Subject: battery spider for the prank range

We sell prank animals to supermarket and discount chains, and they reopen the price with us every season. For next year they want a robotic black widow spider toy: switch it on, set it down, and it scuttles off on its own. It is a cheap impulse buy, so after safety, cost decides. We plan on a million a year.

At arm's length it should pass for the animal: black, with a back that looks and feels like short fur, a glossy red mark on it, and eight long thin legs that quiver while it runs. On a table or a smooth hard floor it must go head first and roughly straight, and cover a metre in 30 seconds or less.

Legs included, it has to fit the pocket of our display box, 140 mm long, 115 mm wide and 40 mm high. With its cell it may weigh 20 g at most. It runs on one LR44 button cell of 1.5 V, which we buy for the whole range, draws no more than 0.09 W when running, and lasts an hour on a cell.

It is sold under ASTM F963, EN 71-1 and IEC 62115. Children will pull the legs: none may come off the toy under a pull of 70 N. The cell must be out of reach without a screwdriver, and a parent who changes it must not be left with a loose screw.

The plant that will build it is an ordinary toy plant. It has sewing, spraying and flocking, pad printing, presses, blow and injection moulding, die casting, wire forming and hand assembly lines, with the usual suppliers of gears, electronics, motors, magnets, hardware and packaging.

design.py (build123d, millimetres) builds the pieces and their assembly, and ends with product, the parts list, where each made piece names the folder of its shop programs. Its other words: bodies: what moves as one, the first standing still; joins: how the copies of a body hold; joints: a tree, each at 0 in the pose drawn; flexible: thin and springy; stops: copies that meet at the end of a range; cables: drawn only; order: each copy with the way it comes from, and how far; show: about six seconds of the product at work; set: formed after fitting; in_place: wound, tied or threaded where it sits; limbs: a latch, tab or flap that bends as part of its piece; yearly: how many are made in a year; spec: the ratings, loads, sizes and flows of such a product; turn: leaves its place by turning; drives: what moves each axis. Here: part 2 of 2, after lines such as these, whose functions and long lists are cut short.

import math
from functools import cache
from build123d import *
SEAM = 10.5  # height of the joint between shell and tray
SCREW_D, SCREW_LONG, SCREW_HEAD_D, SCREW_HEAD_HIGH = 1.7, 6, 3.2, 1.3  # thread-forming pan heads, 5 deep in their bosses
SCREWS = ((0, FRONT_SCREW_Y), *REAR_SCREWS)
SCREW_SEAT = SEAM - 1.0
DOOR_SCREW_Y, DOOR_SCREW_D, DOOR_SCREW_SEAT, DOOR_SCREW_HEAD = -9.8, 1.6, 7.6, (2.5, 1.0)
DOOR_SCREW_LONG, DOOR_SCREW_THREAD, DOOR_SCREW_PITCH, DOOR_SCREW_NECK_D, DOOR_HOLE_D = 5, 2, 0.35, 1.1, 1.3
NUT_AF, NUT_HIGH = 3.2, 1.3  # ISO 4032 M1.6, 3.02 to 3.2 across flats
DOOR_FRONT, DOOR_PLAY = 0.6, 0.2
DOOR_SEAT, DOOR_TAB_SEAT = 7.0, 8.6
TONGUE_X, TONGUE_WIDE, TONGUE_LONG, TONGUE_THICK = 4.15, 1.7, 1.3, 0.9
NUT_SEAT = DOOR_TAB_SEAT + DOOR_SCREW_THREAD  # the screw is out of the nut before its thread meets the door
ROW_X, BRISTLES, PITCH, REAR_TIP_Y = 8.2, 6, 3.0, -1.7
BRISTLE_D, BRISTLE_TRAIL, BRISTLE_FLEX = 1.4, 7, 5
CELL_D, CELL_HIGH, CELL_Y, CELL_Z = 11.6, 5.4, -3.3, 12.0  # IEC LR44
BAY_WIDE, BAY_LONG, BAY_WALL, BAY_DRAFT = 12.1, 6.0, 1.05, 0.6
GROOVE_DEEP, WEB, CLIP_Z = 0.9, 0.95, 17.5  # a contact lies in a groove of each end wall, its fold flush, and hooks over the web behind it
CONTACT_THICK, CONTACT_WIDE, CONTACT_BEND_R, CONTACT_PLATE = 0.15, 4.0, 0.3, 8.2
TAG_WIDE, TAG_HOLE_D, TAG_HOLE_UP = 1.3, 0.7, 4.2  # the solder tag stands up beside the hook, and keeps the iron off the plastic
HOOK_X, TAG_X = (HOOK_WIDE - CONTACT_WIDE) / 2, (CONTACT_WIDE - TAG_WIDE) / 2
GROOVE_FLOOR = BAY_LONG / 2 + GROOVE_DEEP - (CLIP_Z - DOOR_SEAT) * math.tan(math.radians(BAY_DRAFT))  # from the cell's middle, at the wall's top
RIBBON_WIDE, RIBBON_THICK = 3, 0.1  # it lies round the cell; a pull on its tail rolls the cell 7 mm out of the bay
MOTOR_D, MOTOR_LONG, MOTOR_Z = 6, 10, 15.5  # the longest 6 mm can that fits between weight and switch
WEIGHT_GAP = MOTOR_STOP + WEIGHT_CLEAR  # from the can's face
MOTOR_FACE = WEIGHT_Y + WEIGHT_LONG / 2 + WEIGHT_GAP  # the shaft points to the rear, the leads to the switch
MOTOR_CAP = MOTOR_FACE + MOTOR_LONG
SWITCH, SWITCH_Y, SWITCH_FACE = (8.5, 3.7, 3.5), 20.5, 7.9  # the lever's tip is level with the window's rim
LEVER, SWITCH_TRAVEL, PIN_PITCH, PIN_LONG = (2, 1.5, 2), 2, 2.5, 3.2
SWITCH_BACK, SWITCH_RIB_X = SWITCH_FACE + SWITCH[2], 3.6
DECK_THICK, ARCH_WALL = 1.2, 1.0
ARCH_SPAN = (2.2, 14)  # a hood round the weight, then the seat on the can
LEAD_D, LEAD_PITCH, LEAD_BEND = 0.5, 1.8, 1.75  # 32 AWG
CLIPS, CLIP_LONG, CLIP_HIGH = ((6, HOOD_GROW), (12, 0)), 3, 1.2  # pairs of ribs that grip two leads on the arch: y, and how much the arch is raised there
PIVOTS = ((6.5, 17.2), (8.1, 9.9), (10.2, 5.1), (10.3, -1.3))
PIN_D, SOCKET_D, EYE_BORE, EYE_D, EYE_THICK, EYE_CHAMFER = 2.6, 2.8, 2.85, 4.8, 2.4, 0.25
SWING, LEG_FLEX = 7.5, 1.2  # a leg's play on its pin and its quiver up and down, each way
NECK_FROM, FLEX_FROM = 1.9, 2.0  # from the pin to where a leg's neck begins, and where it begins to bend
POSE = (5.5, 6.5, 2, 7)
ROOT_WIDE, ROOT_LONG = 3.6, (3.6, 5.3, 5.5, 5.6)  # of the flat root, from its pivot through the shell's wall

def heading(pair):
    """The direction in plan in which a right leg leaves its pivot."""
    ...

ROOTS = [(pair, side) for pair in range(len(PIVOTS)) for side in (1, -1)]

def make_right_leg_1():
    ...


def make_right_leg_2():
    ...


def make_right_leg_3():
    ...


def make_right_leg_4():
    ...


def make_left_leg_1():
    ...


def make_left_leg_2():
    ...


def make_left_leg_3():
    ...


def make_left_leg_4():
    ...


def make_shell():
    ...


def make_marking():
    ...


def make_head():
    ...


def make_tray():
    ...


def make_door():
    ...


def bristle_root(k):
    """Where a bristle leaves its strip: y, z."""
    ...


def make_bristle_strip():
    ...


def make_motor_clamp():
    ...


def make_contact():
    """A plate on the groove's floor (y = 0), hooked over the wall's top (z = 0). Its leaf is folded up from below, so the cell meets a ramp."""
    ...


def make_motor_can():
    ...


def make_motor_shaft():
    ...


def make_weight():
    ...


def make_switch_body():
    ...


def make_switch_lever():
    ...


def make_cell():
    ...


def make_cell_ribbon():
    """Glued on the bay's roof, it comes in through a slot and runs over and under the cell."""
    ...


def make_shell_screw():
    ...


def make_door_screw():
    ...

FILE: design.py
def make_door_nut():
    with BuildPart() as nut:
        with BuildSketch():
            RegularPolygon(NUT_AF / 2, 6, major_radius=False)
            Circle(DOOR_SCREW_D / 2, mode=Mode.SUBTRACT)
        extrude(amount=NUT_HIGH)
    return nut.part


def leg_place(pair, side):
    return Location((side * PIVOTS[pair][0], PIVOTS[pair][1], SEAM), POSE[pair])


def contact_place(side):
    """On the bay's front wall (1) or rear wall (-1)."""
    return Location((0, CELL_Y, CLIP_Z), 90 - 90 * side) * Location((0, GROOVE_FLOOR, 0), (BAY_DRAFT, 0, 0))


if __name__ == "__main__":
    motor = Location((0, MOTOR_FACE, MOTOR_Z), (90, 0, 0))
    switch = Location((0, SWITCH_Y, SWITCH_BACK), (180, 0, 0))
    strip, contact, screw = make_bristle_strip(), make_contact(), make_shell_screw()
    assembly = Compound(children=[
        Location() * make_tray(),  # Tray-1
        Location() * make_shell(),  # Shell-1
        Location() * make_marking(),  # Marking-1
        Location() * make_head(),  # Head-1
        Location() * make_door(),  # Door-1
        Location() * make_motor_clamp(),  # Motor clamp-1
        *[Pos(side * ROW_X, 0, 0) * strip for side in (1, -1)],  # Bristle strip
        leg_place(0, 1) * make_right_leg_1(),  # Right leg 1-1
        leg_place(1, 1) * make_right_leg_2(),  # Right leg 2-1
        leg_place(2, 1) * make_right_leg_3(),  # Right leg 3-1
        leg_place(3, 1) * make_right_leg_4(),  # Right leg 4-1
        leg_place(0, -1) * make_left_leg_1(),  # Left leg 1-1
        leg_place(1, -1) * make_left_leg_2(),  # Left leg 2-1
        leg_place(2, -1) * make_left_leg_3(),  # Left leg 3-1
        leg_place(3, -1) * make_left_leg_4(),  # Left leg 4-1
        motor * make_motor_can(),  # Motor can-1
        motor * make_motor_shaft(),  # Motor shaft-1
        motor * Pos(Z=WEIGHT_GAP) * make_weight(),  # Weight-1
        switch * make_switch_body(),  # Switch body-1
        switch * make_switch_lever(),  # Switch lever-1
        *[contact_place(side) * contact for side in (1, -1)],  # Contact
        Location((0, CELL_Y + CELL_HIGH / 2, CELL_Z), (90, 0, 0)) * make_cell(),  # Cell-1
        Location() * make_cell_ribbon(),  # Cell ribbon-1
        *[Location((*at, SCREW_SEAT), (180, 0, 0)) * screw for at in SCREWS],  # Shell screw
        Location((0, DOOR_SCREW_Y, DOOR_SCREW_SEAT), (180, 0, 0)) * make_door_screw(),  # Door screw-1
        Pos(0, DOOR_SCREW_Y, NUT_SEAT) * make_door_nut(),  # Door nut-1
    ])

SIDES = {1: "Right", -1: "Left"}
LEGS = {(pair, side): f"{SIDES[side]} leg {pair + 1}" for pair, side in ROOTS}
UP, DOWN = [0, 0, 1], [0, 0, -1]
BLACK = "#0d0d0f plastic"
SUPPLE = "TPU"
MOTOR = "coreless vibration motor 6 x 10 with crimped weight 5.5 x 3.5, 1.5 V, 60 mA, 12000 rpm"
SLIDE = "slide switch SPDT, 8.5 x 3.7, 2 mm travel, lever 2"

LEG_PULL = 70
BEATS = 16
TAG_Y, TAG_Z = GROOVE_FLOOR - CONTACT_THICK / 2, CLIP_Z + TAG_HOLE_UP  # a tag's hole; y from the cell's middle
SOLDER_Z = SWITCH_BACK + PIN_LONG - 0.5  # on the switch's pins


def leg_flex(pair, side):
    """A leg nods up and down about its root, just outside the pin."""
    way = Vector(side, 0).rotate(Axis.Z, side * heading(pair))
    x0, x1 = sorted((side * FLEX_FROM, side * 60))
    return {"name": f"{LEGS[pair, side]} flex".lower(), "of": f"{LEGS[pair, side]}-1", "box": [[x0, -60, -10], [x1, 60, 30]],
            "at": list((leg_place(pair, side) * Pos(way * FLEX_FROM + Vector(0, 0, EYE_THICK / 2))).position),
            "axis": list(way.cross(Vector(UP)).rotate(Axis.Z, POSE[pair])), "range": [-LEG_FLEX, LEG_FLEX]}


def leg_pull(pair, side):
    """The toy tension test: a leg is pulled straight out of its notch."""
    way = Vector(side, 0).rotate(Axis.Z, side * heading(pair))
    return {"on": f"{LEGS[pair, side]}-1", "newtons": LEG_PULL, "way": list(way.rotate(Axis.Z, POSE[pair])),
            "at": list((leg_place(pair, side) * Pos(way * ROOT_LONG[pair] + Vector(0, 0, EYE_THICK / 2))).position)}


def bristle_flex(side, k):
    """A bristle gives way to the rear under each downward shake."""
    y, z = bristle_root(k)
    return {"name": f"{SIDES[side]} bristle {k + 1}".lower(), "of": f"Bristle strip-{1 if side > 0 else 2}",
            "box": [[-1, y - PITCH / 2 - 0.2, -0.1], [1, y + PITCH / 2 - 0.4, z - 0.3]], "at": [side * ROW_X, y, z - 0.3], "axis": [-1, 0, 0], "range": [0, BRISTLE_FLEX]}


def shake(beat):
    down, live = beat % 2, beat < BEATS
    move = {"motor": 180 * beat}
    for (pair, side), name in LEGS.items():
        move[f"{name} swing".lower()] = (0.9 * SWING * (1, 0.3, -1, -0.3)[(beat + 2 * pair) % 4] - POSE[pair]) * live
        move[f"{name} flex".lower()] = LEG_FLEX * side * (2 * down - 1) * live
    move.update({f"{name} bristle {k + 1}".lower(): BRISTLE_FLEX * down for name in SIDES.values() for k in range(BRISTLES)})
    return move


def along_arch(side, way):
    """A lead's points through the arch's clips and over the can, on that side, forward (1) or backward (-1)."""
    crest = MOTOR_Z + MOTOR_D / 2 + ARCH_WALL + LEAD_D / 2 + 0.05
    points = [(y + end * CLIP_LONG / 2, crest + raised, 0) for y, raised in CLIPS for end in (-1, 1)] + [(ARCH_SPAN[1] + 2, crest - 0.6, -0.25)]
    return [((side * LEAD_D / 2, y, z), (0, way, way * slope)) for y, z, slope in points][::way]


def turn_back(x0, x1):
    """A lead's points on a half turn, from the motor's cap up onto its can."""
    turns = (math.radians(angle) for angle in range(0, 181, 45))
    return [((x0 + (x1 - x0) * t / math.pi, MOTOR_CAP + 0.2 + LEAD_BEND * math.sin(t), MOTOR_Z + LEAD_BEND * (1 - math.cos(t))), (0, math.cos(t), math.sin(t))) for t in turns]


def lead(finish, *way):
    return {"d": LEAD_D, "finish": finish, "through": [["body", list(at), list(toward)] for at, toward in way]}


product = {
    "name": "Robotic black widow spider toy",
    "yearly": 1000000,
    "pieces": {
        "Tray": {"folder": "tray", "material": "ABS", "finish": BLACK, "set": True},
        "Shell": {"folder": "shell", "material": "ABS", "finish": "#232228 felt"},  # nylon flock on sprayed glue
        "Marking": {"folder": "marking", "material": "ABS", "finish": "#f02a28 plastic"},
        "Head": {"folder": "head", "material": SUPPLE, "finish": "#1c1d20 plastic"},
        "Door": {"folder": "door", "material": "ABS", "finish": BLACK},
        "Motor clamp": {"folder": "motor_clamp", "material": "ABS", "finish": BLACK},
        "Bristle strip": {"folder": "bristle_strip", "material": "TPE", "finish": "black rubber"},
        **{name: {"folder": name.lower().replace(" ", "_"), "material": SUPPLE, "finish": BLACK} for name in LEGS.values()},
        "Contact": {"folder": "contact", "material": "phosphor bronze", "finish": "nickel", "flexible": True},
        "Motor can": {"bought": MOTOR, "material": "steel, nickel plated", "finish": "nickel", "grams": 1.1},
        "Motor shaft": {"bought": MOTOR, "material": "stainless steel", "finish": "steel", "grams": 0.05},
        "Weight": {"bought": MOTOR, "material": "bronze", "finish": "bronze", "grams": 0.35},
        "Switch body": {"bought": SLIDE, "material": "zinc steel", "finish": "blackened steel", "grams": 0.24},
        "Switch lever": {"bought": SLIDE, "material": "pom", "finish": "black plastic", "grams": 0.04},
        "Cell": {"bought": "alkaline button cell LR44, 1.5 V, 0.12 Ah", "material": "steel, nickel plated", "finish": "nickel", "grams": 1.95},
        "Cell ribbon": {"bought": f"polyester ribbon {RIBBON_WIDE} x {RIBBON_THICK}, hot cut to length", "material": "fabric", "finish": "black fabric", "flexible": True, "grams": 0.01},
        "Shell screw": {"bought": f"TAPPING {SCREW_D}x{SCREW_LONG}", "finish": "nickel"},
        "Door screw": {"bought": f"captive pan head screw M{DOOR_SCREW_D} x {DOOR_SCREW_LONG}, cross recess, neck {DOOR_SCREW_NECK_D}, with locking patch", "material": "steel, nickel plated", "finish": "nickel",
                       "threads": [{"male": True, "d": DOOR_SCREW_D, "pitch": DOOR_SCREW_PITCH, "from": [0, 0, DOOR_SCREW_THREAD - DOOR_SCREW_LONG], "to": [0, 0, -DOOR_SCREW_LONG]}]},
        "Door nut": {"bought": "ISO4032 M1.6"},
    },
    "bodies": {
        "body": ["Tray-1"],
        "rotor": ["Motor shaft-1", "Weight-1"],
        "slider": ["Switch lever-1"],
        **{name.lower(): [f"{name}-1"] for name in LEGS.values()},
    },
    "joints": [
        {"name": "motor", "type": "hinge", "on": "body", "moves": "rotor", "at": [0, MOTOR_FACE, MOTOR_Z], "axis": [0, 1, 0]},
        {"name": "switch", "type": "slide", "on": "body", "moves": "slider", "at": [0, SWITCH_Y, SWITCH_FACE], "axis": [1, 0, 0], "range": [0, SWITCH_TRAVEL]},
        *({"name": f"{name} swing".lower(), "type": "hinge", "on": "body", "moves": name.lower(), "at": [side * PIVOTS[pair][0], PIVOTS[pair][1], SEAM + EYE_THICK / 2],
           "axis": [0, 0, 1], "range": [-SWING - POSE[pair], SWING - POSE[pair]]} for (pair, side), name in LEGS.items()),
    ],
    # A leg's flat root lands on the sides of its notch; what a hand pushes it further is bending.
    "stops": [{"joint": f"{name} swing".lower(), "at": end * SWING - POSE[pair], "between": [f"{name} flex".lower(), "Shell-1"]} for (pair, side), name in LEGS.items() for end in (-1, 1)],
    "limbs": [
        *(leg_flex(*root) for root in ROOTS),
        *(bristle_flex(side, k) for side in SIDES for k in range(BRISTLES)),
    ],
    # The contacts have no join: each hooks over its web, and the shell's spine or post shuts it in.
    "joins": [
        ["Marking-1", "Shell-1", "glue"],
        ["Tray-1", "Motor clamp-1", "stake"],
        ["Weight-1", "Motor shaft-1", "crimp"],  # by the motor's maker
        ["Door nut-1", "Tray-1", "press"],  # on crush ribs: the pocket's flats take the torque, the shell's spine the driver's push
        ["Switch body-1", "Tray-1", "press"],  # on crush ribs
        ["Cell ribbon-1", "Tray-1", "glue"],
        ["Bristle strip-1", "Tray-1", "press"],
        ["Bristle strip-2", "Tray-1", "press"],
    ],
    # 0.8 mN m an ampere, less 12 mA of idle current. The speed is that at 1.5 V; on a cell that sags to 1.3 V it is a fifth less.
    "drives": [{"joint": "motor", "by": ["Motor can-1", "Motor shaft-1"], "rated": 0.00004, "peak": 0.00013, "speed": 72000}],
    # The shell lies on its back in a nest that has a bed for each leg's shape. The notches clock the legs in plain view; the belly is then turned over onto it.
    "order": [
        {"put": ["Shell-1"]},
        {"put": ["Marking-1"], "from": UP, "travel": 18},
        {"put": [f"{name}-1" for name in LEGS.values()], "from": DOWN, "travel": 28},
        {"put": ["Head-1"], "from": DOWN, "travel": 15},
        {"group": "belly", "steps": [
            {"put": ["Tray-1"]},
            {"put": ["Door nut-1"], "from": UP, "travel": 12},
            {"put": ["Contact-1", "Contact-2"], "from": UP, "travel": 12},
            {"put": ["Cell ribbon-1"], "in_place": "threaded"},
            {"put": ["Bristle strip-1", "Bristle strip-2"], "from": UP, "travel": 22},
            {"put": ["Switch body-1", "Switch lever-1"], "from": UP, "travel": 15},
            {"put": ["Motor can-1", "Motor shaft-1", "Weight-1"], "from": UP, "travel": 12},
            {"put": ["Motor clamp-1"], "from": UP, "travel": 15},
        ]},
        {"put": ["@belly"], "from": DOWN, "travel": 30},
        {"put": ["Shell screw-1", "Shell screw-2", "Shell screw-3"], "from": DOWN, "travel": 18},
        {"put": ["Cell-1"], "from": DOWN, "travel": 22},
        {"put": ["Door-1"], "turn": {"at": [0, DOOR_FRONT + DOOR_PLAY, DOOR_SEAT - TONGUE_THICK], "axis": [1, 0, 0], "angle": 15}, "path": [[0, -1.5, -0.4], [0, 0, -10]]},
        {"put": ["Door screw-1"], "from": DOWN, "travel": 14},
    ],
    "show": [
        {"move": {"switch": SWITCH_TRAVEL}, "seconds": 0.6},
        *({"move": shake(beat), "seconds": 0.3, "steady": True} for beat in range(1, BEATS + 1)),
        {"move": {"switch": 0}, "seconds": 0.6},
    ],
    # One rail: 1.5 V from the LR44, 60 mA running and 180 mA at the start. The motor has no driver; the switch is the only stop.
    # Plus: front contact, red lead, switch's middle pin; its outer pin, the motor's red lead. Minus: the motor's blue lead, rear contact.
    # The leads are hooked through the contacts' tags and round the switch's pins, soldered, and glued beside each joint; solder and glue are left off
    "cables": [
        lead("red plastic",
             ((TAG_X, CELL_Y + TAG_Y, TAG_Z), (0, 1, 0)), *along_arch(1, 1), ((LEAD_D / 2, MOTOR_CAP + 0.4, 18.8), (0, 1, -0.3)),
             ((0.1, SWITCH_Y - 0.6, 16.6), (0, 0.2, -1)), ((0, SWITCH_Y - 0.45, SOLDER_Z), (0, 0, -1))),
        lead("red plastic", ((LEAD_PITCH / 2, MOTOR_CAP - 0.4, MOTOR_Z), (0, 1, 0)), ((PIN_PITCH, SWITCH_Y - 0.2, SOLDER_Z), (0.7, 1, -0.7))),
        lead("blue plastic",
             ((-LEAD_PITCH / 2, MOTOR_CAP - 0.4, MOTOR_Z), (0, 1, 0)), *turn_back(-LEAD_PITCH / 2, -0.35), *along_arch(-1, -1),
             ((-2.6, 1.2, 20.9), (-0.3, -1, 0.1)), ((-2.2, CELL_Y, 21.5), (0.25, -1, 0.1)), ((-TAG_X, CELL_Y - TAG_Y, TAG_Z), (0, -1, 0))),
    ],
    "spec": {"size": [95, 125, 32], "grams": 15.8, "volts": 1.5, "watts": 0.09, "run_hours": 1,
             "loads": [leg_pull(pair, 1) for pair in range(len(PIVOTS))]},
}
